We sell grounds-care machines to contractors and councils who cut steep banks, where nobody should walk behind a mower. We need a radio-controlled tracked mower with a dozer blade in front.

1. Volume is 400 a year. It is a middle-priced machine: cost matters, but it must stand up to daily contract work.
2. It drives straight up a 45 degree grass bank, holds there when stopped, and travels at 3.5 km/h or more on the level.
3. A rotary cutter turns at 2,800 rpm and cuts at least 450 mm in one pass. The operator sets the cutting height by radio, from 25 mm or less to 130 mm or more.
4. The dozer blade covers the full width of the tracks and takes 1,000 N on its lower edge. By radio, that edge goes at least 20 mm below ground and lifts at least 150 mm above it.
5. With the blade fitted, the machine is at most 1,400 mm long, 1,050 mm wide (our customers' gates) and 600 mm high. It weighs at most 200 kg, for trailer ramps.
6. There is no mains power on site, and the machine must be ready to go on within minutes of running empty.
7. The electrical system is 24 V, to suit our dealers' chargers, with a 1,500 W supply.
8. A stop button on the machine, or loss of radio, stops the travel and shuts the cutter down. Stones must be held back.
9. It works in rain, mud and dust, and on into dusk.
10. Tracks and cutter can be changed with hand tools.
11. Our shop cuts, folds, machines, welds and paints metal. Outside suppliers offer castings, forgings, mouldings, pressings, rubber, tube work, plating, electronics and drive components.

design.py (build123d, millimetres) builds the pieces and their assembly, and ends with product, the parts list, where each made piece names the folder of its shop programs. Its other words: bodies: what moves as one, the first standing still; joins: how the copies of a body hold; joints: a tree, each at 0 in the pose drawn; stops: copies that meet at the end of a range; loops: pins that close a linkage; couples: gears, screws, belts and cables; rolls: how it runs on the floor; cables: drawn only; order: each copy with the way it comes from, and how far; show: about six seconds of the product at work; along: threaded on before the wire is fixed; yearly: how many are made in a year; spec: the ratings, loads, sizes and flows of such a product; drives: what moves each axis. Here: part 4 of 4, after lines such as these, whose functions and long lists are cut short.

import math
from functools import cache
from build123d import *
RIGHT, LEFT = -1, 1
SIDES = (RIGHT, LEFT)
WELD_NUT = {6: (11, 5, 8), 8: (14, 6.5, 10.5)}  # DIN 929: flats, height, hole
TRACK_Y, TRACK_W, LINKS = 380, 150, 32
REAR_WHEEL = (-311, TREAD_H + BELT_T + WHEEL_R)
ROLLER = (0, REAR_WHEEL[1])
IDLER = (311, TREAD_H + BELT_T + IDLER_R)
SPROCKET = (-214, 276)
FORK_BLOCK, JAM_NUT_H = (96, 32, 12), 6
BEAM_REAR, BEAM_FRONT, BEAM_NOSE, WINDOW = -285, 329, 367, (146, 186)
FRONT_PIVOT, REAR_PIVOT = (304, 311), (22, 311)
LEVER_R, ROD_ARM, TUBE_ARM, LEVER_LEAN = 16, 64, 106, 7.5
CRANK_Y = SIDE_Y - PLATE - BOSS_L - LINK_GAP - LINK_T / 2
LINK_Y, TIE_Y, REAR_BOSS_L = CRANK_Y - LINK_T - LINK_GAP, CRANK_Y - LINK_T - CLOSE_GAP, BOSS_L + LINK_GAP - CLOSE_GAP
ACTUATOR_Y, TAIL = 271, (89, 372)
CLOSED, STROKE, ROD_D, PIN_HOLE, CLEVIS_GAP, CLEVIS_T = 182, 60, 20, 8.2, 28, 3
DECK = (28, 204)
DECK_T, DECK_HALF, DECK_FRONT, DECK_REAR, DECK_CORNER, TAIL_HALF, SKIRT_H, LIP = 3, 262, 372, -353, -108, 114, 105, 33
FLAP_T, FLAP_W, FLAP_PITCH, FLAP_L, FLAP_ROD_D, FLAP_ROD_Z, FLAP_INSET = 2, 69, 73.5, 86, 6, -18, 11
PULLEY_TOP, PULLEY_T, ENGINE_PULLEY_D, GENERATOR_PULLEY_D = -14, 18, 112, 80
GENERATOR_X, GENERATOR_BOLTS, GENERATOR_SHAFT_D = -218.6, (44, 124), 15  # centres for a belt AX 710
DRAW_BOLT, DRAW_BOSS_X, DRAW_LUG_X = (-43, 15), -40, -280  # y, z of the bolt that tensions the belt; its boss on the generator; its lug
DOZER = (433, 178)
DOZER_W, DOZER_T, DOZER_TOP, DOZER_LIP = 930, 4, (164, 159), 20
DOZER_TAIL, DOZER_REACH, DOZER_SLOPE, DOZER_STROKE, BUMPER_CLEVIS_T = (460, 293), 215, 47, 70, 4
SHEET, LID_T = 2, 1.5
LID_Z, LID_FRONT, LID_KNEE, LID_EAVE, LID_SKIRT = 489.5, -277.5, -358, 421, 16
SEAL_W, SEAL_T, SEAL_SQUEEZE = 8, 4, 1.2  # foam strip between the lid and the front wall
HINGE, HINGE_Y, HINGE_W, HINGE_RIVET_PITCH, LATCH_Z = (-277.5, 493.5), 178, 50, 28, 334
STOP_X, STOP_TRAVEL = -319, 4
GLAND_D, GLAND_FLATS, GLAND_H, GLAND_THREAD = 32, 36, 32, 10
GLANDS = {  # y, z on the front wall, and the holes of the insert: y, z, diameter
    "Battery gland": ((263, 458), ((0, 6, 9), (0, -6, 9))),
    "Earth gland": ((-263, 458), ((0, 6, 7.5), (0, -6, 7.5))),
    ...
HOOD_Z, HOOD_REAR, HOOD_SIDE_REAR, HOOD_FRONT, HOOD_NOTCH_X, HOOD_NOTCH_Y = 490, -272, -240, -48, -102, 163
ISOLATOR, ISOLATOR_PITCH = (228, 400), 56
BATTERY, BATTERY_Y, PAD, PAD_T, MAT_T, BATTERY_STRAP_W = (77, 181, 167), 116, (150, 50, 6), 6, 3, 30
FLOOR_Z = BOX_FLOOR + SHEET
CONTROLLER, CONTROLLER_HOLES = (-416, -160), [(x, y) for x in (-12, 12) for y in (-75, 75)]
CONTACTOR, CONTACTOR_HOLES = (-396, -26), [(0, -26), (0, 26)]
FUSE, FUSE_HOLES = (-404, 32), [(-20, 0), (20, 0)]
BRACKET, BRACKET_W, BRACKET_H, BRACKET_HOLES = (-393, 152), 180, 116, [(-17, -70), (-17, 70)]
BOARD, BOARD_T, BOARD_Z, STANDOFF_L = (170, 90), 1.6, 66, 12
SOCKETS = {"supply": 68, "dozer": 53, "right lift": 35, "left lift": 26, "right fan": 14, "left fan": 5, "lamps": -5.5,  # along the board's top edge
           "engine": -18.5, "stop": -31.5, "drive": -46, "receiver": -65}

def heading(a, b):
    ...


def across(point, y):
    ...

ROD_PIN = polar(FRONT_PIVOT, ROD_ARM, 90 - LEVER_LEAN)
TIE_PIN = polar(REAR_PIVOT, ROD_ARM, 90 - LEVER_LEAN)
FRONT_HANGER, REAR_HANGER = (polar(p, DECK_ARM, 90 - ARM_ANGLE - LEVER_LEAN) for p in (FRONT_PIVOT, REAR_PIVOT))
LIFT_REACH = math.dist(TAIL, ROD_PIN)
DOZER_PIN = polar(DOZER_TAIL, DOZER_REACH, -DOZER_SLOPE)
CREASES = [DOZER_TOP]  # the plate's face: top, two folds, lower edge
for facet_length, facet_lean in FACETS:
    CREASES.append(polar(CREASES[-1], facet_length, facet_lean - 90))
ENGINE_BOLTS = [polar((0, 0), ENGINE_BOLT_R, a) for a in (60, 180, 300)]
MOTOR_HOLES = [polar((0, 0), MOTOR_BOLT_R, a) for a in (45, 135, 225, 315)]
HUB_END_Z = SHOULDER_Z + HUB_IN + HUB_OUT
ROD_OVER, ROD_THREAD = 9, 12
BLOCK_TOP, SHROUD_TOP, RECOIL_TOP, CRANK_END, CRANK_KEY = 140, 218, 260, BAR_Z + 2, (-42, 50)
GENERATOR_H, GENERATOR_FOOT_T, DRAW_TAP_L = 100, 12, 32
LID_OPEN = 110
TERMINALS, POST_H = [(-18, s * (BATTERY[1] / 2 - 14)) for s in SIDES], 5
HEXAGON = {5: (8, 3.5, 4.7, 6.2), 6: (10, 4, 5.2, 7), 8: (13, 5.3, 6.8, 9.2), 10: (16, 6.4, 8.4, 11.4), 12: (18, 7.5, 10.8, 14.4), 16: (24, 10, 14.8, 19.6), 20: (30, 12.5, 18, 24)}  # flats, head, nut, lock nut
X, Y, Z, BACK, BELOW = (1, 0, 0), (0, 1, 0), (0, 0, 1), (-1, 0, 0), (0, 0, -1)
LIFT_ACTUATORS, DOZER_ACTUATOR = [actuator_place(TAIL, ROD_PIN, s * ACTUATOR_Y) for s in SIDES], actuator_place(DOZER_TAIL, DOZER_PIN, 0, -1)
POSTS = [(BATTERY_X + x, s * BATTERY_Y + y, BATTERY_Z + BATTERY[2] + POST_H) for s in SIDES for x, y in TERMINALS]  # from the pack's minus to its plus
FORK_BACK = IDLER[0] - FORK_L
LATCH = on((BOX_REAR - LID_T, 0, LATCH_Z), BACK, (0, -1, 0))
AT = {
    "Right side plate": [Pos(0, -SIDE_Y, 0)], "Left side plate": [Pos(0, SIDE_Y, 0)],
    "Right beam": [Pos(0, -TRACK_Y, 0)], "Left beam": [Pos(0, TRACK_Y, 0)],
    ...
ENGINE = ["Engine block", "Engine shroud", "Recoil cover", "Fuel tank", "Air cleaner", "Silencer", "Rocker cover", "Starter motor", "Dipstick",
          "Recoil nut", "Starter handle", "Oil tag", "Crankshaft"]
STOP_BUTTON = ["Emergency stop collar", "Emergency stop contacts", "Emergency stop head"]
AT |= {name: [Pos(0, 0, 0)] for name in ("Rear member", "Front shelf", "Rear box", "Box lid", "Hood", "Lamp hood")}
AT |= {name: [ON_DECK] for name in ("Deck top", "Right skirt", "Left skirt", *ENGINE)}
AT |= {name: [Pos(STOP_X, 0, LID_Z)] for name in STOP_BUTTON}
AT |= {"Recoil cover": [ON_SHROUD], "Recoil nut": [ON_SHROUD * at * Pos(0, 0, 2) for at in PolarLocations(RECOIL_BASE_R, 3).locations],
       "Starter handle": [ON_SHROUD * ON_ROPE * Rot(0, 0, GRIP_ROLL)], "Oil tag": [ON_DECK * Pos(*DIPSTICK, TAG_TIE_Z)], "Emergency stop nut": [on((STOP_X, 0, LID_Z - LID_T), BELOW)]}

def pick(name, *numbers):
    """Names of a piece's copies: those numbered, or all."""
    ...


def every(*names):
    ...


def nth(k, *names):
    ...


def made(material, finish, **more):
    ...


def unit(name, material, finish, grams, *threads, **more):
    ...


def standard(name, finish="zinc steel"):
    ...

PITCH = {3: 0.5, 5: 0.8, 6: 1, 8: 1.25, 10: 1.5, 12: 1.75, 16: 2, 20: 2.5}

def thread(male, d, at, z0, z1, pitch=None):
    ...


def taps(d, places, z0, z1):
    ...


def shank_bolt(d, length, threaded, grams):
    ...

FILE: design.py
def weld_nut(d, grams):
    return unit(f"hexagon weld nut DIN 929 M{d}, unplated", "mild steel", BLUE, grams, thread(False, d, (0, 0), -0.8, WELD_NUT[d][1]))


def put(name, travel, way=None, only=(), then=None):
    """Steps that fit a piece's copies, each from way or else along its own axis; then is a second move on the way out."""
    ways = {}
    for k, at in enumerate(AT[name], 1):
        if k in only or not only:
            ways.setdefault(way or tuple(round(v, 4) for v in at.z_axis.direction), []).append(f"{name}-{k}")
    if then:
        return [{"put": [copy], "path": [[v * travel for v in w], list(then)]} for w, names in ways.items() for copy in names]
    return [{"put": names, "from": list(w), "travel": travel} for w, names in ways.items()]


def fit(names, way, travel):
    return [{"put": names, "from": list(way), "travel": travel}]


def first(*names):
    return [{"put": list(names)}]


def group(name, steps, way, travel):
    return [{"group": name, "steps": steps}, {"put": [f"@{name}"], "from": list(way), "travel": travel}]


def hinge(name, carrier, at, axis=Y, **more):
    return {"name": name, "type": "hinge", "on": carrier, "moves": name, "at": list(at), "axis": list(axis), **more}


def lever_turn(reach):
    """The lift levers' turn from the drawn pose, when the actuators stand at this length."""
    base = math.dist(FRONT_PIVOT, TAIL)
    return 90 - LEVER_LEAN - heading(FRONT_PIVOT, TAIL) + math.degrees(math.acos((base ** 2 + ROD_ARM ** 2 - reach ** 2) / (2 * base * ROD_ARM)))


def dozer_turn(reach):
    base, arm = math.dist(DOZER, DOZER_TAIL), math.dist(DOZER, DOZER_PIN)
    return heading(DOZER, DOZER_PIN) - heading(DOZER, DOZER_TAIL) + math.degrees(math.acos((base ** 2 + arm ** 2 - reach ** 2) / (2 * base * arm)))


S235, S355, DC01, TURNING = "mild steel S235", "structural steel S355", "steel DC01", "free-cutting steel 11SMnPb30"
BLUE, DARK, YELLOW, BLACK = "#1440d2 paint", "#30373c paint", "#d6c878 zinc steel", "black plastic"
TRACK_MOTOR = "brushless planetary gear motor 24 V 750 W, 30 to 1, 64 N m at 100 rpm, with Hall sensors and a spring brake that holds 120 N m at the output"
PETROL_ENGINE = "vertical-shaft petrol engine 224 cc, 4.5 kW at 3600 rpm, 13 N m, shaft 25 mm, with 24 V starter, fuel cut-off solenoid, flywheel brake that a spring applies and a 24 V 0.5 A solenoid holds off, 1.2 L tank and low-oil switch"
ACTUATOR = f"electric linear actuator 24 V 3 A, 1500 N, 6 mm/s, stroke {STROKE}, self-locking, with limit switches and suppression"
HEAVY_ACTUATOR = f"electric linear actuator 24 V 4 A, 4000 N, 5 mm/s, stroke {DOZER_STROKE}, self-locking, with limit switches and suppression"
ANTENNA = "puck antenna 2.4 GHz for metal panels, with a stud M6, IP67"
GENERATOR = "permanent-magnet generator 28 V 1500 W at 3900 rpm"
STOP = "emergency stop button, low mushroom head 40 mm, for a 22 mm hole, twist release, 2 NC, 24 V 6 A, IP65"
LAMP, HINGE_UNIT, LATCH_UNIT, ISOLATOR_UNIT = "LED work lamp 24 V 18 W, IP67", "torque hinge 50 mm, 2 N m, with stop", "quarter-turn latch 16 mm with star knob", "battery isolator switch 24 V 200 A with key"
M5_NUT, M6_NUT, M8_NUT, M10_NUT = standard("ISO7040 M5"), standard("ISO7040 M6"), standard("ISO7040 M8"), standard("ISO7040 M10", YELLOW)
SHORT_RIVET = unit("blind rivet 4 x 8, dome, aluminium, grip 3 to 5", "aluminium", "aluminium", 0.7, set=True)
ROD_THREADS = lambda half: [thread(True, FLAP_ROD_D, (0, 0), s * (half + ROD_OVER - ROD_THREAD), s * (half + ROD_OVER)) for s in SIDES]
PIECES = {
    **{name: made(S355, BLUE) for name in ("Right side plate", "Left side plate", "Right beam", "Left beam", "Front shelf", "Bumper clevis", "Push arm", "Dozer plate", "Dozer lug")},
    **{name: made(S235, BLUE) for name in ("Gusset", "Rear member", "Frame tube", "Corner knee", "Side rib", "Tongue doubler", "Cable loop", "Tension bulkhead", "Pivot boss",
                                           "Rear pivot boss", "Actuator lug", "Tension fork", "Right dozer strap", "Left dozer strap", "Dozer rib")},
    **{name: made(DC01, BLUE) for name in ("Rear box", "Battery tray", "Box lid", "Hood", "Lamp hood")},
    **{name: made(S235, DARK) for name in ("Bumper", "Lift lever", "Front crank", "Rear crank", "Tie link", "Cross tube", "Deck top", "Right skirt", "Left skirt", "Front hanger", "Rear hanger",
                                           "Deck beam", "Deck tie", "Draw lug", "Idler disc")},
    **{name: made(DC01, DARK) for name in ("Flap", "Belt guard")},
    **{name: made(DC01, "zinc steel") for name in ("Battery strap", "Board bracket")},
    **{name: made(TURNING, "zinc steel") for name in ("Bearing spacer", "Wheel spacer", "Idler spacer", "Rod spacer", "Bumper sleeve", "Clevis sleeve", "Engine pulley", "Generator pulley")},
    **{name: made("phosphor bronze", "bronze") for name in ("Crank bush", "Rear crank bush", "Link bush", "Tie bush", "Dozer bush")},
    "Fork block": made(S235, "zinc steel", threads=taps(12, [(0, 0)], 0, FORK_BLOCK[2])),
    "Wheel hub": made(S235, YELLOW), "Wheel dish": made(DC01, YELLOW),
    "Sprocket": made(S355, "#4c565a paint"), "Sprocket hub": made("steel C45", DARK),
    "Cutter adapter": made("steel C45", "zinc steel"), "Cutter bar": made("alloy steel 42CrMo4", "blackened steel"),
    "Front flap rod": made(S235, "zinc steel", threads=ROD_THREADS(DECK_HALF)), "Rear flap rod": made(S235, "zinc steel", threads=ROD_THREADS(TAIL_HALF)),
    "Battery pad": made("rubber EPDM", "black rubber"), "Battery mat": made("rubber EPDM", "black rubber"), "Control board": made("FR4", "green plastic"),
}
PIECES = {name: {"folder": name.lower().replace(" ", "_"), **entry} for name, entry in PIECES.items()}
PIECES |= {
    "Rubber track": unit(f"rubber track {TRACK_W} x 60 x {LINKS}, endless belt with steel cords and cores", "rubber", "#2b2c2d rubber", 8500),
    "Gear motor case": unit(TRACK_MOTOR, "aluminium and steel", "black paint", 5700, *taps(8, MOTOR_HOLES, 0, -20)),
    "Gear motor brake": unit(TRACK_MOTOR, "aluminium and steel", "grey paint", 900),
    "Gear motor shaft": unit(TRACK_MOTOR, "steel", "bright steel", 600, thread(True, 16, (0, 0), HUB_END_Z - 1, HUB_END_Z + 19, 1.5)),
    "Engine block": unit(PETROL_ENGINE, "aluminium", "#8d9092 aluminium", 10700, *taps(8, ENGINE_BOLTS, 0, 24)),
    "Crankshaft": unit(PETROL_ENGINE, "steel", "bright steel", 570, thread(False, 10, (0, 0), CRANK_END, CRANK_END + 28)),
    "Engine shroud": unit(PETROL_ENGINE, "PA6-GF30", "#34383b plastic", 600), "Recoil cover": unit(PETROL_ENGINE, "steel", "#24272a paint", 600),
    "Fuel tank": unit(PETROL_ENGINE, "HDPE", BLACK, 400), "Air cleaner": unit(PETROL_ENGINE, "PP", "#34383b plastic", 350),
    "Silencer": unit(PETROL_ENGINE, "steel", "black paint", 900), "Rocker cover": unit(PETROL_ENGINE, "steel", "zinc steel", 150),
    "Starter motor": unit(PETROL_ENGINE, "steel", "black paint", 900), "Dipstick": unit(PETROL_ENGINE, "PA6", "#4a4e52 plastic", 60),
    "Recoil nut": unit(PETROL_ENGINE, "steel", "zinc steel", 4), "Starter handle": unit(PETROL_ENGINE, "PP", "#34383b plastic", 22), "Oil tag": unit(PETROL_ENGINE, "PP", "#d8c018 plastic", 5),
    "Generator": unit(GENERATOR, "aluminium and copper", "aluminium", 3600,
                      {**thread(False, 8, (0, 0), 0, 0), "from": [DRAW_BOSS_X, *DRAW_BOLT], "to": [DRAW_BOSS_X + DRAW_TAP_L, *DRAW_BOLT]}),
    "Generator shaft": unit(GENERATOR, "steel", "bright steel", 165, thread(True, 12, (0, 0), PULLEY_TOP - PULLEY_T + 0.5, PULLEY_TOP - PULLEY_T - 14)),
    "V-belt": unit("cogged V-belt AX, 13 x 8, inside length 710", "rubber", "black rubber", 80),
    "Actuator case": unit(ACTUATOR, "zinc and steel", "#b4b0a0 paint", 600), "Actuator barrel": unit(ACTUATOR, "aluminium", "aluminium", 170),
    "Actuator rod": unit(ACTUATOR, "stainless steel", "chrome", 200),
    "Dozer actuator case": unit(HEAVY_ACTUATOR, "zinc and steel", "#b4b0a0 paint", 1000), "Dozer actuator barrel": unit(HEAVY_ACTUATOR, "aluminium", "aluminium", 170),
    "Dozer actuator rod": unit(HEAVY_ACTUATOR, "stainless steel", "chrome", 220),
    "Battery": unit("sealed lead-acid battery 12 V 24 Ah", "lead in ABS", "dark grey plastic", 6300, *taps(6, TERMINALS, BATTERY[2] + POST_H, BATTERY[2] + POST_H - 12)),
    "Battery fuse box": unit("battery-post fuse box 32 V with fuses of 150, 80 and 7.5 A", "PA6-GF30", BLACK, 120),
    "Motor controller": unit("dual brushless motor controller 24 V, 2 x 80 A, with Hall inputs and brake outputs", "aluminium", "aluminium", 900, *taps(5, CONTROLLER_HOLES, 0, 12)),
    "Contactor": unit("main contactor 24 V coil, 150 A", "PA6-GF30", BLACK, 330, *taps(5, CONTACTOR_HOLES, 0, 12)),
    "Fuse holder": unit("two-way fuse holder 32 V with fuses of 25 and 3 A", "PA6-GF30", BLACK, 70, *taps(5, FUSE_HOLES, 0, 12)),
    "Regulator": unit("MOSFET rectifier and charge regulator 28 V 55 A, potted in a finned case", "aluminium", "aluminium", 950),
    "Radio receiver": unit("radio receiver 2.4 GHz, 5 V, S.BUS, with two antenna sockets and fail-safe, IP67", "ABS", BLACK, 30),
    "Antenna": unit(ANTENNA, "ASA and brass", BLACK, 12, thread(True, 6, (0, 0), 0, -9, 0.75)), "Antenna nut": unit(ANTENNA, "brass", "brass", 1.5, thread(False, 6, (0, 0), 0, 3, 0.75)),
    "Battery meter": unit("snap-in battery meter 24 V, IP65", "ABS", BLACK, 20),
    "Starter solenoid": unit("starter solenoid 24 V 150 A", "steel", YELLOW, 170),
    "Isolator": unit(ISOLATOR_UNIT, "PA6-GF30", BLACK, 130, *taps(5, [(k * ISOLATOR_PITCH / 2, 0) for k in SIDES], -SHEET, -SHEET - 10)),
    "Isolator key": unit(ISOLATOR_UNIT, "PA6", "red plastic", 20),
    "Emergency stop collar": unit(STOP, "PA6", "yellow plastic", 16, thread(True, 22, (0, 0), 0, -13, 1.5)), "Emergency stop head": unit(STOP, "PA6", "red plastic", 14),
    "Emergency stop nut": unit(STOP, "PA6", "grey plastic", 2, thread(False, 22, (0, 0), 0, 6, 1.5)), "Emergency stop contacts": unit(STOP, "PA6", "grey plastic", 28),
    "Lamp body": unit(LAMP, "aluminium", "black paint", 220, thread(False, 8, (0, 0), 0, 14)), "Lamp lens": unit(LAMP, "PC", "clear", 15),
    "Fan": unit("axial fan 92 x 92 x 25, 24 V 3 W, 87 m3/h, IP55", "PBT-GF30", BLACK, 95), "Charging socket": unit("charging socket 24 V 5 A with cap and fuse", "PA6", BLACK, 20),
    "Hinge fixed leaf": unit(HINGE_UNIT, "zinc", "black paint", 30), "Hinge lid leaf": unit(HINGE_UNIT, "zinc", "black paint", 32),
    "Latch body": unit(LATCH_UNIT, "zinc", "black paint", 12, thread(True, 16, (0, 0), 0, -4, 1)), "Latch knob": unit(LATCH_UNIT, "PA6 and steel", BLACK, 20),
    "Latch tongue": unit(LATCH_UNIT, "steel", "zinc steel", 7),
    "Latch nut": unit(LATCH_UNIT, "steel", "zinc steel", 3, thread(False, 16, (0, 0), 0, 2.4, 1)),
    "Bumper cap": unit("push-on cap for tube 40 x 20", "TPE", BLACK, 5),
    "Fan filter": unit("mesh filter for a 92 mm fan", "stainless steel", "stainless steel", 18),
    "Lid seal": unit(f"self-adhesive sealing strip {SEAL_W} x {SEAL_T}, closed-cell EPDM foam", "foam", "black rubber", 3),
    **{name: unit(f"cable gland M32 x 1.5, IP68, with a sealing insert for leads of {', '.join(f'{d:g}' for *_, d in holes)} mm", "PA6", BLACK, 30,
                  thread(True, GLAND_D, (0, 0), 0, -GLAND_THREAD, 1.5)) for name, (_, holes) in GLANDS.items()},
    "Gland nut": unit("flat lock nut M32 x 1.5 for cable glands", "brass", "nickel", 11, thread(False, GLAND_D, (0, 0), 0, 4, 1.5)),
    "Harness grommet": unit("push-in cable grommet, EPDM, hole 16, bore 11.5, panel 4", "rubber", "black rubber", 1.5),
    "Bearing outer ring": {"bought": "BEARING 6204-2RS"}, "Bearing inner ring": {"bought": "BEARING 6204-2RS"},
    "Hub key": unit("parallel key DIN6885 A 8 x 7 x 32, steel C45", "steel C45", "bright steel", 13.3),
    "Crankshaft key": unit("parallel key DIN6885 A 8 x 7 x 50, steel C45", "steel C45", "bright steel", 21),
    "Generator key": unit("parallel key DIN6885 A 5 x 5 x 16, steel C45", "steel C45", "bright steel", 2.9),
    "Castle nut": unit("thin castle nut DIN 979 M16 x 1.5", "steel", YELLOW, 22, thread(False, 16, (0, 0), 0, 12, 1.5)),
    "Split pin": unit("opened split pin ISO1234 4 x 32, zinc-plated steel", "mild steel", "zinc steel", 3, set=True),
    "Cutter washer": unit("large washer ISO 7094 M10, 11 x 34 x 3", "steel", "zinc steel", 19),
    "Fan rivet": unit("blind rivet 4 x 12, dome, aluminium, grip 6.5 to 8.5", "aluminium", "aluminium", 0.9, set=True), "Hinge rivet": SHORT_RIVET, "Socket rivet": SHORT_RIVET,
    "Axle bolt": shank_bolt(20, 170, 52, 480), "Axle washer": standard("ISO7089 M20"),  # the plain shank runs through both bearings and into the far wall
    "Generator bolt": unit("cup head square neck bolt DIN 603 M8 x 30, 8.8", "steel", YELLOW, 16.5, thread(True, 8, (0, 0), -8, -30)),
    "Rod bolt": shank_bolt(8, 70, 22, 33), "Eye bolt": shank_bolt(8, 50, 22, 25),  # pivot pins: their lock nuts are run up only until the play is gone
    "Hood nut": weld_nut(6, 3), "Strap nut": weld_nut(6, 3), "Shelf nut": weld_nut(8, 6),
    "Bumper bolt": standard("ISO4017 M10x40", YELLOW), "Bumper nut": M10_NUT, "Clevis screw": standard("ISO4762 M8x40", "blackened steel"), "Clevis nut": M8_NUT,
    "Axle nut": standard("ISO7040 M20", YELLOW), "Tension bolt, thread lock": standard("ISO4017 M12x100", YELLOW), "Tension nut": standard("ISO4032 M12", YELLOW),
    "Jam nut": standard("ISO4035 M12", YELLOW), "Motor screw, thread lock": standard("ISO4762 M8x20", "blackened steel"),
    "Sprocket screw, thread lock": standard("ISO4762 M8x20", "blackened steel"), "Hub washer": standard("ISO7089 M16"),
    "Front pivot bolt": standard("ISO4017 M16x80", YELLOW), "Rear pivot bolt": standard("ISO4017 M16x70", YELLOW), "Pivot nut": standard("ISO7040 M16", YELLOW),
    "Tie bolt": standard("ISO4017 M8x30", YELLOW), "Tie nut": M8_NUT, "Hanger bolt": standard("ISO4017 M8x30", YELLOW), "Hanger nut": M8_NUT, "Eye nut": M8_NUT,
    "Flap rod nut": M6_NUT, "Engine bolt, thread lock": standard("ISO4017 M8x20", YELLOW), "Cutter bolt, thread lock": standard("ISO4017 M10x30", YELLOW),
    "Drive bolt, thread lock": standard("ISO4017 M8x12", YELLOW), "Pulley washer": standard("ISO7089 M12"), "Pulley nut, thread lock": standard("ISO4032 M12", YELLOW),
    "Generator washer": standard("ISO7089 M8"), "Generator nut": M8_NUT, "Draw bolt, thread lock": standard("ISO4017 M8x40", YELLOW), "Guard stud": standard("STUD M6x15"),
    "Guard nut": M6_NUT, "Dozer bolt": standard("ISO4017 M10x25", BLUE), "Dozer nut": M10_NUT, "Arm bolt": standard("ISO4017 M10x30", YELLOW), "Arm nut": M10_NUT,
    "Box bolt": standard("ISO4017 M8x16", YELLOW), "Box stud": standard("STUD M8x20"), "Box nut": M8_NUT, "Terminal bolt": standard("ISO4017 M6x10"), "Floor stud": standard("STUD M6x15"), "Floor nut": M6_NUT,
    "Strap bolt, thread lock": standard("ISO4017 M6x12", YELLOW), "Floor screw, thread lock": standard("ISO7380 M5x12"),
    "Standoff": standard(f"STANDOFF M3x{STANDOFF_L}"), "Board screw": standard("ISO7380 M3x8"), "Wall stud": standard("STUD M5x15"), "Wall nut": M5_NUT,
    "Hood bolt, thread lock": standard("ISO4017 M6x12", YELLOW), "Isolator screw": standard("ISO7380 M5x12"), "Lamp bolt, thread lock": standard("ISO4017 M8x16", YELLOW),
    "Lamp hood bolt, thread lock": standard("ISO4017 M8x16", YELLOW),
}

SIDE_NAMES = ((1, RIGHT, "right"), (2, LEFT, "left"))
WHEEL_NAMES = [f"{side} {wheel}" for wheel in ("rear wheel", "roller", "idler") for _, _, side in SIDE_NAMES]
TENSION_TRAVEL = FORK_BACK - FORK_BLOCK[2] - WINDOW[0] - HEXAGON[12][2] - JAM_NUT_H  # with both nuts run up to the fork block
SLACKENED = 360 * TENSION_TRAVEL / PITCH[12]
SIDE_LOOPS = {1: [6], 2: [1, 2, 3, 7]}
ACTUATOR_PARTS = {"right lift": nth(1, "Actuator case", "Actuator barrel", "Actuator rod"), "left lift": nth(2, "Actuator case", "Actuator barrel", "Actuator rod"),
                  "dozer": nth(1, "Dozer actuator case", "Dozer actuator barrel", "Dozer actuator rod")}
dishes = lambda k: pick("Wheel dish", 2 * k - 1, 2 * k) if k < 5 else pick("Idler disc", k - 4)

BODIES = {
    "chassis": every("Right side plate", "Left side plate"),
    **{name: [f"Wheel hub-{k}", *dishes(k), *pick("Bearing outer ring", 2 * k - 1, 2 * k)] for k, name in enumerate(WHEEL_NAMES, 1)},
    "deck lift": every("Lift lever", "Front crank", "Cross tube", "Rod bolt", "Rod spacer")
    + [copy for k in (1, 2) for copy in nth(k, "Link bush", "Tie bush", "Tie nut", "Hanger bolt", "Hanger nut")],
    "deck": every("Deck top", "Right skirt", "Left skirt", "Front hanger", "Rear hanger", "Front flap rod", "Rear flap rod", "Flap rod nut", *ENGINE[:-1], "Engine bolt, thread lock",
                  "Deck beam", "Deck tie", "Draw lug", "Draw bolt, thread lock", "Generator", "Generator bolt", "Generator washer", "Generator nut", "V-belt", "Belt guard", "Guard stud", "Guard nut"),
    "cutter": every("Crankshaft", "Crankshaft key", "Engine pulley", "Cutter adapter", "Cutter bar", "Cutter washer", "Cutter bolt, thread lock", "Drive bolt, thread lock"),
    "generator": every("Generator shaft", "Generator key", "Generator pulley", "Pulley washer", "Pulley nut, thread lock"),
    "dozer": every("Dozer plate", "Right dozer strap", "Left dozer strap", "Dozer rib", "Push arm", "Dozer lug", "Dozer bolt", "Dozer nut") + nth(4, "Eye bolt", "Eye nut"),
    "lid": every("Box lid", "Hinge lid leaf", "Latch body", "Latch nut", *STOP_BUTTON[:2], "Emergency stop nut", "Lid seal", "Radio receiver", "Antenna", "Antenna nut", "Battery meter")
    + pick("Hinge rivet", 5, 6, 7, 8),
    "latch": every("Latch knob", "Latch tongue"), "stop button": pick("Emergency stop head"), "isolator": pick("Isolator key"),
    **{f"flap {k}": [copy] for k, copy in enumerate(pick("Flap"), 1)},
}
JOINTS = [
    hinge("deck lift", "chassis", across(FRONT_PIVOT, 0), range=[lever_turn(CLOSED), lever_turn(CLOSED + STROKE)]),
    hinge("deck", "deck lift", across(FRONT_HANGER, 0)),
    hinge("cutter", "deck", across(DECK, 0), BELOW),
    hinge("generator", "deck", (DECK[0] + GENERATOR_X, 0, DECK[1]), BELOW),
    hinge("dozer", "chassis", across(DOZER, 0), range=[dozer_turn(CLOSED), dozer_turn(CLOSED + DOZER_STROKE)]),
    hinge("lid", "chassis", across(HINGE, 0), range=[0, LID_OPEN], after={"latch": 90}, holds_by=["Hinge fixed leaf-1", "Hinge lid leaf-1"]),
    hinge("latch", "lid", tuple(LATCH.position), BACK, range=[0, 90], holds_by=["Latch body-1", "Latch knob-1"]),
    hinge("isolator", "chassis", (HOOD_FRONT, *ISOLATOR), BACK, range=[0, 90], holds_by=["Isolator-1", "Isolator key-1"]),
    {"name": "stop button", "type": "slide", "on": "lid", "moves": "stop button", "at": [STOP_X, 0, LID_Z], "axis": list(BELOW), "range": [0, STOP_TRAVEL],
     "holds_by": nth(1, "Emergency stop collar", "Emergency stop head")},
    *[hinge(f"flap {k}", "deck", tuple(at.position), slack=True) for k, at in enumerate(AT["Flap"], 1)],
]
LOOPS, DRIVES = [], [{"joint": "cutter", "by": ["Engine block-1", "Crankshaft-1"], "rated": 13, "peak": 14, "speed": 2800 * 6}]
COUPLES = [{"follows": "generator", "drive": "cutter", "between": ["Generator pulley-1", "Engine pulley-1"], "belt": "V-belt-1"}]
STOPS = [{"joint": "lid", "at": 0, "between": ["Box lid-1", "Rear box-1"]}, {"joint": "lid", "at": LID_OPEN, "between": ["Hinge lid leaf-1", "Hinge fixed leaf-1"]}]
for (name, (case, barrel, rod)), at in zip(ACTUATOR_PARTS.items(), (*LIFT_ACTUATORS, DOZER_ACTUATOR)):
    # Torque and speed: the actuator's force on the lever at the end of its stroke, and its own speed on the longest
    moved, reach, stroke, torque, speed = ("dozer", DOZER_REACH, DOZER_STROKE, 300, 2.6) if name == "dozer" else ("deck lift", LIFT_REACH, STROKE, 87, 5.4)
    BODIES[f"{name} actuator"], BODIES[f"{name} rod"] = [case, barrel], [rod]
    JOINTS += [hinge(f"{name} actuator", "chassis", tuple(at.position)),
               {"name": f"{name} rod", "type": "slide", "on": f"{name} actuator", "moves": f"{name} rod", "at": list(at.position), "axis": list(at.x_axis.direction),
                "range": [CLOSED - reach, CLOSED + stroke - reach], "holds_by": [case, rod]}]
    LOOPS.append({"between": [f"{name} rod", moved], "at": list((at * Pos(reach, 0, 0)).position), "axis": list(Y)})
    DRIVES.append({"joint": moved, "by": [case, rod], "rated": torque, "peak": torque, "speed": speed,
                   "brake": True})
for k, s, side in SIDE_NAMES:
    BODIES |= {
        f"{side} sprocket": nth(k, "Gear motor shaft", "Hub key", "Sprocket", "Sprocket hub", "Hub washer", "Castle nut", "Split pin") + pick("Sprocket screw, thread lock", *range(4 * k - 3, 4 * k + 1)),
        f"{side} tensioner": nth(k, "Tension fork", "Fork block", "Tension bolt, thread lock") + nth(k + 4, "Axle bolt", "Axle washer", "Axle nut", "Bearing spacer")
        + pick("Idler spacer", 2 * k - 1, 2 * k) + pick("Bearing inner ring", 2 * k + 7, 2 * k + 8),
        f"{side} tension nut": nth(k, "Tension nut", "Jam nut"),
        f"{side} rear crank": [*nth(k, "Rear crank", "Tie bolt"), *nth(k + 2, "Link bush", "Tie bush", "Tie nut", "Hanger bolt", "Hanger nut")],
        f"{side} tie link": nth(k, "Tie link"),
    }
    JOINTS += [
        hinge(f"{side} sprocket", "chassis", across(SPROCKET, s * TRACK_Y)),
        hinge(f"{side} rear wheel", "chassis", across(REAR_WHEEL, s * TRACK_Y)),
        hinge(f"{side} roller", "chassis", across(ROLLER, s * TRACK_Y)),
        # The slide is free once its axle nut is undone. The track ends its travel forward; slot and bolt leave 18 mm more for a worn track
        {"name": f"{side} tensioner", "type": "slide", "on": "chassis", "moves": f"{side} tensioner", "at": list(across(IDLER, s * TRACK_Y)), "axis": list(X), "range": [-TENSION_TRAVEL, 0],
         "after": {f"{side} tension nut": SLACKENED}},
        hinge(f"{side} tension nut", f"{side} tensioner", (WINDOW[0], s * TRACK_Y, IDLER[1]), X, type="screw", pitch=PITCH[12], range=[0, SLACKENED]),
        hinge(f"{side} idler", f"{side} tensioner", across(IDLER, s * TRACK_Y)),
        hinge(f"{side} rear crank", "chassis", across(REAR_PIVOT, s * CRANK_Y)),
        hinge(f"{side} tie link", "deck lift", across(ROD_PIN, s * TIE_Y)),
    ]
    STOPS.append({"joint": f"{side} tension nut", "at": SLACKENED, "between": nth(k, "Jam nut", "Fork block")})
    LOOPS += [{"between": [f"{side} tie link", f"{side} rear crank"], "at": list(across(TIE_PIN, s * TIE_Y)), "axis": list(Y)},
              {"between": ["deck", f"{side} rear crank"], "at": list(across(REAR_HANGER, s * LINK_Y)), "axis": list(Y), "type": "slot", "along": list(X)}]
    COUPLES += [{"follows": WHEEL_NAMES[w - 1], "drive": f"{side} sprocket", "between": [dishes(w)[0], f"Sprocket-{k}"], "belt": f"Rubber track-{k}"} for w in (k, k + 2, k + 4)]
    DRIVES.append({"joint": f"{side} sprocket", "by": nth(k, "Gear motor case", "Gear motor shaft"), "rated": 64, "peak": 129, "speed": 3000 * 6 / 30, "brake": True})

# Welds are made in jigs before coating: MIG fillets, plug welds under the battery trays, and projection welds on the weld nuts.
JOINS = [[a, b, "weld"] for k, s, side in SIDE_NAMES for plate, beam, skirt, strap in [[f"{side.title()} {part}-1" for part in ("side plate", "beam", "skirt", "dozer strap")]]
         for a, b in [(plate, beam), (f"Tension bulkhead-{k}", beam), *[(g, part) for g in pick("Gusset", 3 * k - 2, 3 * k - 1, 3 * k) for part in (plate, beam)],
                      *[(part, plate) for part in (*nth(k, "Pivot boss", "Rear pivot boss"), f"Hood nut-{k + 2}", "Rear member-1", "Frame tube-1", "Front shelf-1")],
                      *[(part, plate) for part in nth(k, "Actuator lug", "Corner knee", "Side rib", "Tongue doubler") + pick("Cable loop", *SIDE_LOOPS[k])],
                      (f"Corner knee-{k}", "Frame tube-1"), (f"Hood nut-{k}", "Rear member-1"), (f"Cable loop-{k + 3}", "Front shelf-1"), (f"Shelf nut-{k}", "Front shelf-1"),
                      *[(part, "Cross tube-1") for part in nth(k, "Lift lever", "Front crank")],
                      *[(part, "Deck top-1") for part in (skirt, *nth(k, "Front hanger", "Rear hanger", "Deck beam", "Deck tie"))],
                      (f"Rear hanger-{k}", "Deck beam-1"), (f"Front hanger-{k}", "Deck beam-2"), *[(f"Deck tie-{k}", part) for part in pick("Deck beam")],
                      (f"Dozer rib-{k}", strap), (f"Dozer rib-{k}", f"Push arm-{k}"), (f"Dozer lug-{k}", "Dozer plate-1")]]
JOINS += [[dish_copy, f"Wheel hub-{k}", "weld"] for k in range(1, 7) for dish_copy in dishes(k)]
JOINS += [[ring, f"Wheel hub-{k}", "press"] for k in range(1, 7) for ring in pick("Bearing outer ring", 2 * k - 1, 2 * k)]
JOINS += [[a, b, how] for name, b, how in (("Bumper cap", "Bumper-1", "press"), ("Standoff", "Board bracket-1", "press"), ("Battery pad", "Rear box-1", "glue"),
                                        ("Battery tray", "Rear box-1", "weld"), ("Strap nut", "Rear box-1", "weld"), ("Frame tube", "Rear member-1", "weld"), ("Draw lug", "Deck top-1", "weld"),
                                        ("Lid seal", "Box lid-1", "glue"), ("Radio receiver", "Box lid-1", "glue"), ("Battery meter", "Box lid-1", "snap"),
                                        ("Floor stud", "Rear box-1", "press"), ("Wall stud", "Rear member-1", "press"), ("Box stud", "Rear member-1", "press"), ("Guard stud", "Deck top-1", "press"))
          for a in pick(name)]  # studs and standoffs clinch themselves into the sheet
JOINS += [[*nth(k, *pair), "glue"] for k in (1, 2) for pair in (("Battery mat", "Battery tray"), ("Lamp lens", "Lamp body"))]  # the lamps come sealed
JOINS += [["Harness grommet-1", "Left side plate-1", "snap"]]


def side_frame(k, s, side):
    return [*first(f"{side.title()} beam-1"), *put("Tension bulkhead", 80, BELOW, [k]), *put(f"{side.title()} side plate", 40, Z),
            *put("Gusset", 120, (0, s, 1), range(3 * k - 2, 3 * k + 1)), *put("Pivot boss", 40, only=[k]), *put("Rear pivot boss", 40, only=[k]),
            *put("Actuator lug", 30, Z, [k]), *put("Hood nut", 12, only=[k + 2]), *[step for name in ("Side rib", "Tongue doubler") for step in put(name, 40, (0, -s, 0), [k])], *put("Cable loop", 25, only=SIDE_LOOPS[k])]


def fork_steps(k):
    return [*first(f"Tension fork-{k}"), *put("Fork block", 20, only=[k]), *put("Tension bolt, thread lock", 105, only=[k]), *put("Jam nut", 50, BACK, [k]), *put("Tension nut", 45, BACK, [k])]


def wheel_steps(k):
    rings = lambda n: nth(n, "Bearing outer ring", "Bearing inner ring")
    return [*first(f"Wheel hub-{k}"), *[step for copy, s in zip(dishes(k), SIDES) for step in fit([copy], (0, s, 0), 70)],
            *fit(rings(2 * k), Y, 30), *fit([f"Bearing spacer-{k}"], (0, -1, 0), 100), *fit(rings(2 * k - 1), (0, -1, 0), 30),
            *(put("Wheel spacer", 20, only=(2 * k - 1, 2 * k)) if k < 5 else put("Idler spacer", 20, only=(2 * k - 9, 2 * k - 8)))]


def drive_steps(k, s):
    out = (0, s, 0)
    sprocket = [*first(f"Sprocket hub-{k}"), *put("Sprocket", 40, (0, -s, 0), [k]), *put("Sprocket screw, thread lock", 30, only=range(4 * k - 3, 4 * k + 1))]
    return [*fit(nth(k, "Gear motor case", "Gear motor brake", "Gear motor shaft"), (0, -s, 0), 170), *put("Motor screw, thread lock", 30, only=range(4 * k - 3, 4 * k + 1)),
            *put("Hub key", 12, only=[k]), *group(f"sprocket {k}", sprocket, out, 70), *put("Hub washer", 30, out, [k]), *put("Castle nut", 30, out, [k])]


DECK_STEPS = [
    *first("Deck top-1"), *put("Guard stud", 20, Z), *put("Right skirt", 40, BELOW), *put("Left skirt", 40, BELOW), *put("Front hanger", 30, Z), *put("Rear hanger", 30, Z),
    *put("Deck beam", 100, Z), *put("Deck tie", 40, Z), *put("Draw lug", 30, Z), *fit(every("Generator", "Generator shaft"), Z, 60),
    *put("Generator bolt", 35), *put("Generator washer", 20), *put("Generator nut", 20), *put("Draw bolt, thread lock", 40), *fit(every(*ENGINE), Z, 140), *put("Engine bolt, thread lock", 30),
    *put("Crankshaft key", 12), *put("Generator key", 10), *put("Engine pulley", 100, BELOW), *put("Generator pulley", 50, BELOW), *put("Pulley washer", 25), *put("Pulley nut, thread lock", 25),
    {"put": ["V-belt-1"], "in_place": "wound"},  # laid on with the generator slid inward
    *put("Belt guard", 120, BELOW), *put("Guard nut", 15),
    *put("Cutter adapter", 80, BELOW), *put("Cutter bar", 40, BELOW), *put("Cutter washer", 10), *put("Cutter bolt, thread lock", 40), *put("Drive bolt, thread lock", 25),
    *put("Flap", 110, BELOW), *put("Front flap rod", 560), *put("Rear flap rod", 260), *put("Flap rod nut", 15),
]
BOX_STEPS = [
    *group("box", [*first("Rear box-1"), *put("Floor stud", 20, BELOW), *put("Strap nut", 12), *put("Battery tray", 210)], Z, 220),
    *put("Box bolt", 22), *put("Box nut", 15), *[step for name in GLANDS for step in put(name, 15)], *put("Gland nut", 15), *put("Harness grommet", 15),
    *put("Fan filter", 35), *put("Fan", 35, Y, [1]), *put("Fan", 35, only=[2]), *put("Fan rivet", 15), *put("Charging socket", 35), *put("Socket rivet", 15),
]
ELECTRIC_STEPS = [
    *put("Regulator", 40), *put("Starter solenoid", 40), *put("Wall nut", 15),
    *put("Battery pad", 20), *put("Battery mat", 210), *put("Motor controller", 210), *put("Contactor", 210), *put("Fuse holder", 210), *put("Floor screw, thread lock", 15),
    *group("bracket", [*first("Board bracket-1"), *put("Standoff", 20, X)], Z, 210), *put("Floor nut", 15, only=(3, 4)),
    *put("Control board", 14), *put("Board screw", 12), *put("Battery", 210), *put("Battery strap", 210, Z),
    *put("Floor nut", 15, only=(1, 2)), *put("Strap bolt, thread lock", 20), *put("Battery fuse box", 100), *put("Terminal bolt", 20),
    *group("lid", [*first("Box lid-1"), *fit(nth(1, "Emergency stop collar", "Emergency stop head"), Z, 30), *put("Emergency stop nut", 30), *put("Emergency stop contacts", 30, BELOW),
                   *fit(every("Latch body", "Latch knob"), BACK, 20), *put("Latch nut", 20), *put("Latch tongue", 20, X),
                   *put("Lid seal", 20, BELOW), *put("Radio receiver", 20), *put("Battery meter", 20), *put("Antenna", 15), *put("Antenna nut", 15),
                   *fit(nth(1, "Hinge lid leaf", "Hinge fixed leaf"), (1, 0, 1), 30), *fit(nth(2, "Hinge lid leaf", "Hinge fixed leaf"), (1, 0, 1), 30),
                   *put("Hinge rivet", 15, only=(5, 6, 7, 8))], Z, 220),
    *put("Hinge rivet", 15, only=(1, 2, 3, 4)),
]

UP_AND_OUT, DOWN_AND_OUT = (-110, 0, 220), (0, 0, -330)
ORDER = [
    *side_frame(*SIDE_NAMES[0]), *group("rear member", [*first("Rear member-1"), *put("Wall stud", 20, BACK), *put("Box stud", 25, BELOW), *put("Hood nut", 12, only=(1, 2))], (-1, 0, 1), 60),
    *group("front shelf", [*first("Front shelf-1"), *put("Shelf nut", 12), *put("Cable loop", 25, only=(4, 5))], X, 80),
    *group("left frame", side_frame(*SIDE_NAMES[1]), Y, 80), *put("Frame tube", 60, BACK), *put("Corner knee", 60, BACK),
    *[step for k in (1, 2) for step in group(f"fork {k}", fork_steps(k), X, 260)],
    *[step for k in range(1, 7) for step in group(f"wheel {k}", wheel_steps(k), BELOW, 150)],
    *put("Axle bolt", 180), *put("Axle washer", 55), *put("Axle nut", 55), *BOX_STEPS,
    *[step for k, s, _ in SIDE_NAMES for step in drive_steps(k, s)], *put("Split pin", 40, tuple(AT["Split pin"][0].y_axis.direction), [1]),
    *put("Split pin", 40, tuple(AT["Split pin"][1].y_axis.direction), [2]), *ELECTRIC_STEPS,
    *group("bumper", [*first("Bumper-1"), *put("Bumper cap", 20), *put("Bumper sleeve", 25, BACK), *put("Clevis sleeve", 25, BACK)], X, 90),
    *put("Bumper bolt", 50), *put("Bumper nut", 20, then=DOWN_AND_OUT),
    *put("Bumper clevis", 30, X), *put("Clevis screw", 60), *put("Clevis nut", 18, then=(-80, 0, -330)),
    *[step for k in (1, 2) for step in fit(nth(k, "Lamp body", "Lamp lens"), Z, 40)], *put("Lamp bolt, thread lock", 15, then=DOWN_AND_OUT),
    *[step for k, s, side in SIDE_NAMES
      for step in group(f"{side} arm", [*first(f"{side.title()} dozer strap-1"), *put("Dozer rib", 40, BACK, [k]), *put("Push arm", 30, (0, -s, 0), [k])], X, 120)],
    *put("Dozer bush", 12), *put("Arm bolt", 30), *put("Arm nut", 15), *group("deck", DECK_STEPS, BELOW, 450),
    *group("lift shaft", [*first("Cross tube-1"), *[step for k, s, _ in SIDE_NAMES for step in (*put("Front crank", 60, (0, s, 0), [k]), *put("Lift lever", 20, (0, s, 0), [k]))]], Z, 220),
    *put("Rear crank", 150, Z), *put("Crank bush", 15, only=(1, 2)), *put("Crank bush", 15, only=(3, 4), then=UP_AND_OUT), *put("Rear crank bush", 15, then=UP_AND_OUT),
    *put("Front pivot bolt", 90), *put("Rear pivot bolt", 80), *put("Pivot nut", 32, then=UP_AND_OUT),
    *put("Link bush", 12), *put("Hanger bolt", 33, then=(0, 0, 260)), *put("Hanger nut", 18, then=DOWN_AND_OUT),
    *[{**fit(ACTUATOR_PARTS[f"{side} lift"], (-1, 0, 0.6), 130)[0], "turn": {"at": list(across(ROD_PIN, 0)), "axis": list(Y), "angle": 14}} for _, _, side in SIDE_NAMES],
    *put("Eye bolt", 55, only=(1, 2)), *put("Eye nut", 20, only=(1, 2)), *put("Rod spacer", 60, BACK),
    *[step for k, s, _ in SIDE_NAMES for step in put("Tie link", 18, (0, -s, 0), [k], then=(-110, 0, 110))],
    *put("Tie bush", 12, then=UP_AND_OUT), *put("Rod bolt", 80), *put("Tie bolt", 30), *put("Tie nut", 18, then=UP_AND_OUT),
    {"put": pick("Rubber track"), "in_place": "wound"},  # levered on with the idlers drawn back
    *group("hood", [*first("Hood-1"), *put("Isolator", 60, BACK), *put("Isolator screw", 15),
                    {**put("Isolator key", 20)[0], "turn": {"at": [HOOD_FRONT, *ISOLATOR], "axis": list(BACK), "angle": 90}}], Z, 180), *put("Hood bolt, thread lock", 20),
    *put("Lamp hood", 90), *put("Lamp hood bolt, thread lock", 25),
    *fit(ACTUATOR_PARTS["dozer"], X, 60), *put("Eye bolt", 55, only=[3]), *put("Eye nut", 20, only=[3]),
    *group("dozer plate", [*first("Dozer plate-1"), *put("Dozer lug", 60, BACK)], (1, 0, 0.4), 120), *put("Dozer bolt", 30), *put("Dozer nut", 20),
    *put("Eye bolt", 55, only=[4]), *put("Eye nut", 20, only=[4]),
]

RED_LEAD, BLACK_LEAD, BEND = "red rubber", "black rubber", 3.7  # bends of 3.7 diameters
PLUG_X, PLUG_Z = BRACKET[0] - STANDOFF_L - 6, FLOOR_Z + BOARD_Z + BOARD[1] / 2
CONTACTOR_OUT, CONTACTOR_IN = [(CONTACTOR[0], CONTACTOR[1] + s * 11, FLOOR_Z + 80) for s in SIDES]
CONTROLLER_MINUS, CONTROLLER_PLUS = [(CONTROLLER[0] + 4, CONTROLLER[1] + y, FLOOR_Z + 112) for y in (-15, 75)]


def gland(name, hole, x):
    """A point in line with one hole of a gland."""
    (y, z), holes = GLANDS[f"{name} gland"]
    return (x, y + holes[hole][0], z + holes[hole][1])


def plug(name, aside=0, z=PLUG_Z):
    """A point over one of the board's sockets."""
    return (PLUG_X, BRACKET[1] - SOCKETS[name] + aside, z)


def lug(post, y=0, x=0):
    """A ring terminal on a battery post."""
    return (POSTS[post][0] + x, POSTS[post][1] + y, POSTS[post][2] + 4)


def fuse(end, way):
    """A stud of the fuse holder."""
    return (FUSE[0] + 20 * end, FUSE[1] + 9 * way, FLOOR_Z + 34)


def lift_lead(side):
    """Out from under the hood beside its foot, along the rail, and slanting up across the rear crank."""
    return [(x, side * y, z) for x, y, z in ((-70, 250, 339), (-36, 250, 339.5), (-12, 266, 339), (18, 268, 337), (62, 270, 398))]


def cable(d, finish, *runs):
    """Each run is a body and the corners that the cable lies along; between two runs it hangs free.
    The four leads to the deck lie loose on it, each longer than the deck's lowest setting needs."""
    through = []
    for body, *corners in runs:
        spots = [Vector(*corner) for corner in corners]
        ways = [(b - a).normalized() for a, b in zip(spots, spots[1:])]
        points = [(spots[0], ways[0])]
        for spot, u, v in zip(spots[1:], ways, ways[1:]):
            back = BEND * d * math.tan(math.radians(u.get_angle(v)) / 2)
            points += [(spot - u * back, u), (spot + v * back, v)]
        through += [[body, list(spot), list(way)] for spot, way in (*points, (spots[-1], ways[-1]))]
    return {"d": d, "finish": finish, "through": through}


# Supply rails
#   24 V main, 150 A: two 12 V 24 Ah batteries in series, a 150 A fuse on the plus post, the isolator; 25 mm2.
#   Charge, 28 V 55 A: generator, regulator, an 80 A fuse on the plus post; 16 mm2. It joins on the battery's side, so the key cuts off every load with the engine running too.
#   Charging socket, 5 A: a 7.5 A fuse on the plus post; 1.5 mm2.
#   24 V drive, 2 x 80 A: from the main rail through the contactor to the motor controller; 25 mm2. The board precharges it through 47 ohm and senses it, behind a 3 A fuse.
#   24 V board, 14 A: from the contactor's input stud through a 25 A fuse; 4 mm2. The board parts it into control 3 A, lamps and starter coil 5 A, lift 10 A and dozer 7.5 A.
#   24 V loops A and B, 1.5 A: from the control rail, each through one NC contact of the stop button. A feeds the contactor, the fuel solenoid and the flywheel brake's solenoid, B every relay coil.
#   5 V, 0.1 A: the board's regulator, for its processor, its tilt sensor and the receiver.
# Loads and inputs
#   Track motors, 750 W, 70 A peak, each with Hall sensors and a brake: the controller's channels 1 and 2; one hybrid cable each, 3 x 6 + 7 x 0.5 mm2.
#   Lift actuators, 3 A each: K5, K6 and Q11. Dozer actuator, 4 A: K7, K8 and Q12. Both circuits ramp up, and cut off at a stall; limit switches are inside; 2 x 1.5 mm2.
#   Starter, 60 A: the solenoid, whose coil K3 switches; 16 mm2, and an earth lead of 16 mm2 from the engine to the battery.
#   Ignition: K4 earths it when it drops. Fuel solenoid, 0.3 A, and beside it the flywheel brake's, 0.5 A: Q10; without current the fuel shuts and the brake closes, so a broken or unplugged lead stops the engine; 4 x 0.75 mm2.
#   Lamps, 1.5 A: K2. Fans, 0.25 A, and battery meter: the control rail. Contactor coil, 0.4 A: Q9; 0.75 mm2.
#   Receiver: two antennas on coaxial leads, and S.BUS into the board. Motor controller: a serial line from the board.
#   Stop button: it opens both loops, so the contactor and all relays drop, the brakes close, the fuel is shut off and the ignition is earthed.
CABLES = [
    # Battery link, bowed back out of the way of the stop button on the opening lid
    cable(9, BLACK_LEAD, ("chassis", lug(1), (-360, -14, 467), (-360, 14, 467), lug(2))),
    # Fuse box, 150 A, to isolator, with a loop that lets the hood be lifted off
    cable(9, RED_LEAD, ("chassis", (-374, 232, 452), (-286, 261, 463), gland("Battery", 0, -275), gland("Battery", 0, -214), (-214, 170, 468), (-214, 170, 398), (-214, 239, 400),
          (-104, 239, 400))),
    # Isolator to contactor, with a like loop
    cable(9, RED_LEAD, ("chassis", (-104, 217, 400), (-192, 217, 400), (-192, 148, 400), (-194, 148, 474), gland("Battery", 1, -196), gland("Battery", 1, -294), (-368, 228, 394),
          (-391, 24, 378), CONTACTOR_IN)),
    # Contactor to controller
    cable(9, RED_LEAD, ("chassis", CONTACTOR_OUT, (-400, -56, 394), (-405, -70, 404), CONTROLLER_PLUS)),
    # Controller to battery minus
    cable(9, BLACK_LEAD, ("chassis", CONTROLLER_MINUS, (-395, -202, 431), (-369, -196, 473), lug(0))),
    # Right track motor
    cable(12, BLACK_LEAD, ("chassis", (-412, -235, 406), (-389, -234, 403), gland("Right motor", 0, -278), gland("Right motor", 0, -204), (-204, -180, 374))),
    # Left track motor
    cable(12, BLACK_LEAD, ("chassis", (-412, -115, 406), (-391, -68, 400), (-380, 26, 373), (-381, 131, 371), (-381, 190, 374), gland("Left motor", 0, -363),
          gland("Left motor", 0, -204), (-204, 180, 374))),
    # Regulator plus to fuse box, 80 A
    cable(7.5, RED_LEAD, ("chassis", (-258, -43, 440), (-226, -17, 421), (-219, -6, 401), gland("Engine", 0, -235), gland("Engine", 0, -328), (-372, 24, 382), (-376, 206, 415))),
    # Regulator minus
    cable(7.5, BLACK_LEAD, ("chassis", (-258, -133, 450), (-220, -235, 464), gland("Earth", 0, -233), gland("Earth", 0, -293), lug(0, -7, -4))),
    # Starter feed from the contactor's input stud
    cable(7.5, RED_LEAD, ("chassis", CONTACTOR_IN, (-334, 0, 367), gland("Engine", 1, -276), gland("Engine", 1, -225), (-222, 26, 409), (-256, 64, 428))),
    # Starter
    cable(7.5, RED_LEAD, ("chassis", (-256, 86, 428), (-223, 21, 440), (-165, -112, 459), (-130, -202, 470), (-130, -202, 420)), ("deck", (-130, -202, 300), (-130, -202, 240),
          (-14, -202, 240), (6, -188, 302), (44, -182, 304))),
    # Engine earth
    cable(7.5, BLACK_LEAD, ("chassis", lug(0, -7, 7), (-293, -256, 453), gland("Earth", 1, -280), gland("Earth", 1, -205), (-146, -180, 452), (-146, -180, 410)),
          ("deck", (-146, -180, 300), (-146, -180, 250), (-16, -180, 250), (-16, -136, 250))),
    # Generator, 3 x 10 mm2
    cable(12, BLACK_LEAD, ("chassis", (-257, -92, 364), (-257, -92, 350)), ("deck", (-254, -92, 290), (-254, -92, 222), (-150, -98, 222), (-116, -90, 272), (-116, -25, 280),
          (-142, -12, 280))),
    # Engine: ignition, low-oil switch, fuel solenoid and flywheel brake
    cable(5, BLACK_LEAD, ("chassis", plug("engine", -3), plug("engine", -3, 422), (-398, 107, 422), (-368, 23, 400), gland("Engine", 2, -286), gland("Engine", 2, -248),
          (-217, 7, 383), (-220, 92, 384), (-220, 92, 350)), ("deck", (-220, 92, 290), (-220, 92, 222), (-140, 100, 222), (-110, 128, 240), (28, 128, 240), (28, 118, 290),
          (28, 96, 290))),
    # Solenoid coil
    cable(4, BLACK_LEAD, ("chassis", plug("engine", 3), plug("engine", 3, 408), (-405, 165, 423), (-371, 24, 393), gland("Engine", 3, -279), gland("Engine", 3, -240),
          (-234, 21, 382), (-252, 58, 376))),
    # Right lift actuator
    cable(5, BLACK_LEAD, ("chassis", plug("right lift"), plug("right lift", 0, 416), (-410, 90, 430), (-378, -188, 408), (-349, -238, 404), gland("Right motor", 1, -293),
          gland("Right motor", 1, -231), (-195, -260, 359), (-177, -269, 344), (-130, -269, 340), *lift_lead(RIGHT)),
          ("right lift actuator", (87, -271, 414), (90.5, -271, 414))),
    # Left lift actuator
    cable(5, BLACK_LEAD, ("chassis", plug("left lift"), plug("left lift", 0, 418), (-409, 155, 431), (-385, 248, 406), gland("Left motor", 2, -286), gland("Left motor", 2, -241),
          (-205, 255, 363), (-174, 268, 343), (-150, 267, 347), (-115, 250, 352), *lift_lead(LEFT)),
          ("left lift actuator", (87, 271, 414), (90.5, 271, 414))),
    # Dozer actuator
    cable(5, BLACK_LEAD, ("chassis", plug("dozer"), plug("dozer", 0, 409), (-398, 111, 435), (-376, 225, 374), gland("Left motor", 3, -338), gland("Left motor", 3, -242),
          (-225, 256, 365), (-178, 267, 338), (-154, 262, 339), (-82, 266, 355), (-82, 266, 296), (-50, 277, 282), (326, 276, 280), (370, 178, 319), (371, 127, 322),
          (374, 80, 267), (400, 76, 267)), ("dozer actuator", (450, 64, 266), (471, 60, 266), (471, 35, 266))),
    # Lamps
    cable(4, BLACK_LEAD, ("chassis", plug("lamps"), plug("lamps", 0, 415), (-389, 168, 421), (-375, 220, 386), gland("Left motor", 1, -287), gland("Left motor", 1, -245),
          (-208, 265, 366), (-170, 273, 342), (-110, 271, 347), (-81, 271, 344), (-81, 271, 324), (-77, 282, 287), (335, 273, 287), (336, 230, 319), (335, 209, 367),
          (352, 209, 367))),
    # Lamp link
    cable(4, BLACK_LEAD, ("chassis", (352, 195, 367), (335, 195, 367), (335, 195, 318), (369, 172, 327), (369, -172, 327), (335, -195, 318), (335, -195, 367), (352, -195, 367))),
    # Stop button; it twists along the hinge as the lid opens
    cable(5, BLACK_LEAD, ("chassis", plug("stop"), plug("stop", 0, 428), (-373, 175, 463), (-362, 173, 469), (-304, 156, 474), (-298, 135, 476)), ("lid", (-298, 75, 479),
          (-300, 55, 479), (-319, 36, 472), (-319, 19, 472))),
    # Receiver, likewise
    cable(4, BLACK_LEAD, ("chassis", plug("receiver"), plug("receiver", 0, 411), (-401, 209, 429), (-367, 183, 468), (-295, 166, 478), (-290, 145, 478)), ("lid", (-290, 85, 481),
          (-290, 35, 482), (-350, 10, 482), (-389, -17, 458), (-394, -37, 450))),
    # Battery meter
    cable(3, BLACK_LEAD, ("lid", (-394, -83, 450), (-391, -110, 443), (-394, -125, 443))),
    # Right antenna
    cable(2.5, BLACK_LEAD, ("lid", (-388, -88, 455), (-371, -147, 467))),
    # Left antenna
    cable(2.5, BLACK_LEAD, ("lid", (-388, -32, 455), (-384, -4, 456), (-371, 147, 467))),
    # Contactor's input stud to the 25 A fuse
    cable(4, RED_LEAD, ("chassis", (-396, -9, 362), fuse(1, 1))),
    # 25 A fuse to the board
    cable(4, RED_LEAD, ("chassis", fuse(-1, 1), (-421, 55, 419), plug("supply", -3, 418), plug("supply", -3))),
    # Contactor's output stud to the 3 A fuse
    cable(2.5, RED_LEAD, ("chassis", (-391, -37, 360), (-386, -13, 357), (-385, -7, 356), fuse(1, -1))),
    # 3 A fuse to the board, for precharge and sensing
    cable(2.5, RED_LEAD, ("chassis", fuse(-1, -1), (-415, 68, 412), (-415, 87, 410), (-415, 87, 401))),
    # Board minus
    cable(4, BLACK_LEAD, ("chassis", (-408, 87, 403), (-408, 87, 411), (-409, 76, 419), (-416, -125, 421), (-412, -172, 403))),
    # Drive signal
    cable(3, BLACK_LEAD, ("chassis", plug("drive", 3), plug("drive", 3, 412), (-392, 134, 431), (-395, -58, 424), (-408, -123, 410), (-412, -145, 400))),
    # Contactor coil
    cable(4, BLACK_LEAD, ("chassis", plug("drive", -3), plug("drive", -3, 417), (-421, 173, 419), (-422, 92, 386), (-420, 69, 376), (-398, -5, 335))),
    # Right fan
    cable(3, BLACK_LEAD, ("chassis", plug("right fan"), plug("right fan", 0, 413), (-386, 91, 421), (-382, -259, 424), (-380, -270, 421))),
    # Left fan
    cable(3, BLACK_LEAD, ("chassis", plug("left fan"), plug("left fan", 0, 408), (-415, 156, 419), (-405, 188, 423), (-383, 259, 424), (-380, 272, 421))),
    # Fuse box, 7.5 A, to the charging socket
    cable(4, RED_LEAD, ("chassis", (-334, 227.5, 447), (-334, 264, 447))),
    # Charging socket minus
    cable(4, BLACK_LEAD, ("chassis", (-338, 264, 443), (-389, 228, 435), (-397, 58, 434), (-401, -78, 423), (-404, -119, 416), (-408, -173, 403))),
]

product = {
    "name": "Radio-controlled tracked mower robot with dozer blade",
    "yearly": 400,
    "pieces": PIECES, "bodies": BODIES, "joins": JOINS, "joints": JOINTS, "loops": LOOPS, "couples": COUPLES, "stops": STOPS, "drives": DRIVES, "cables": CABLES, "order": ORDER,
    "rolls": {"along": list(X), "wheels": [[name, dishes(k)[0]] for k, name in enumerate(WHEEL_NAMES[:2], 1)], "driven_by": "right rear wheel"},
    "show": [{"move": {"deck lift": -25, "cutter": 720}, "seconds": 1.5},
             {"move": {"right sprocket": 360, "left sprocket": 360, "cutter": 3600, "dozer": 14}, "seconds": 2.5},
             {"move": {"deck lift": 15, "dozer": -16, "cutter": 5040}, "seconds": 2}],
    "spec": {"grams": 152000, "size": [None, DOZER_W, 520], "volts": 24, "watts": 1500, "use": "vehicle, outdoor", "rpm": 2800,
             "loads": [{"on": "Dozer plate-1", "newtons": 1000, "way": list(BACK), "at": list(across((DOZER[0] + CREASES[3][0], DOZER[1] + CREASES[3][1]), 0))},
                       {"joint": "dozer", "newton_metres": 220}]},
}
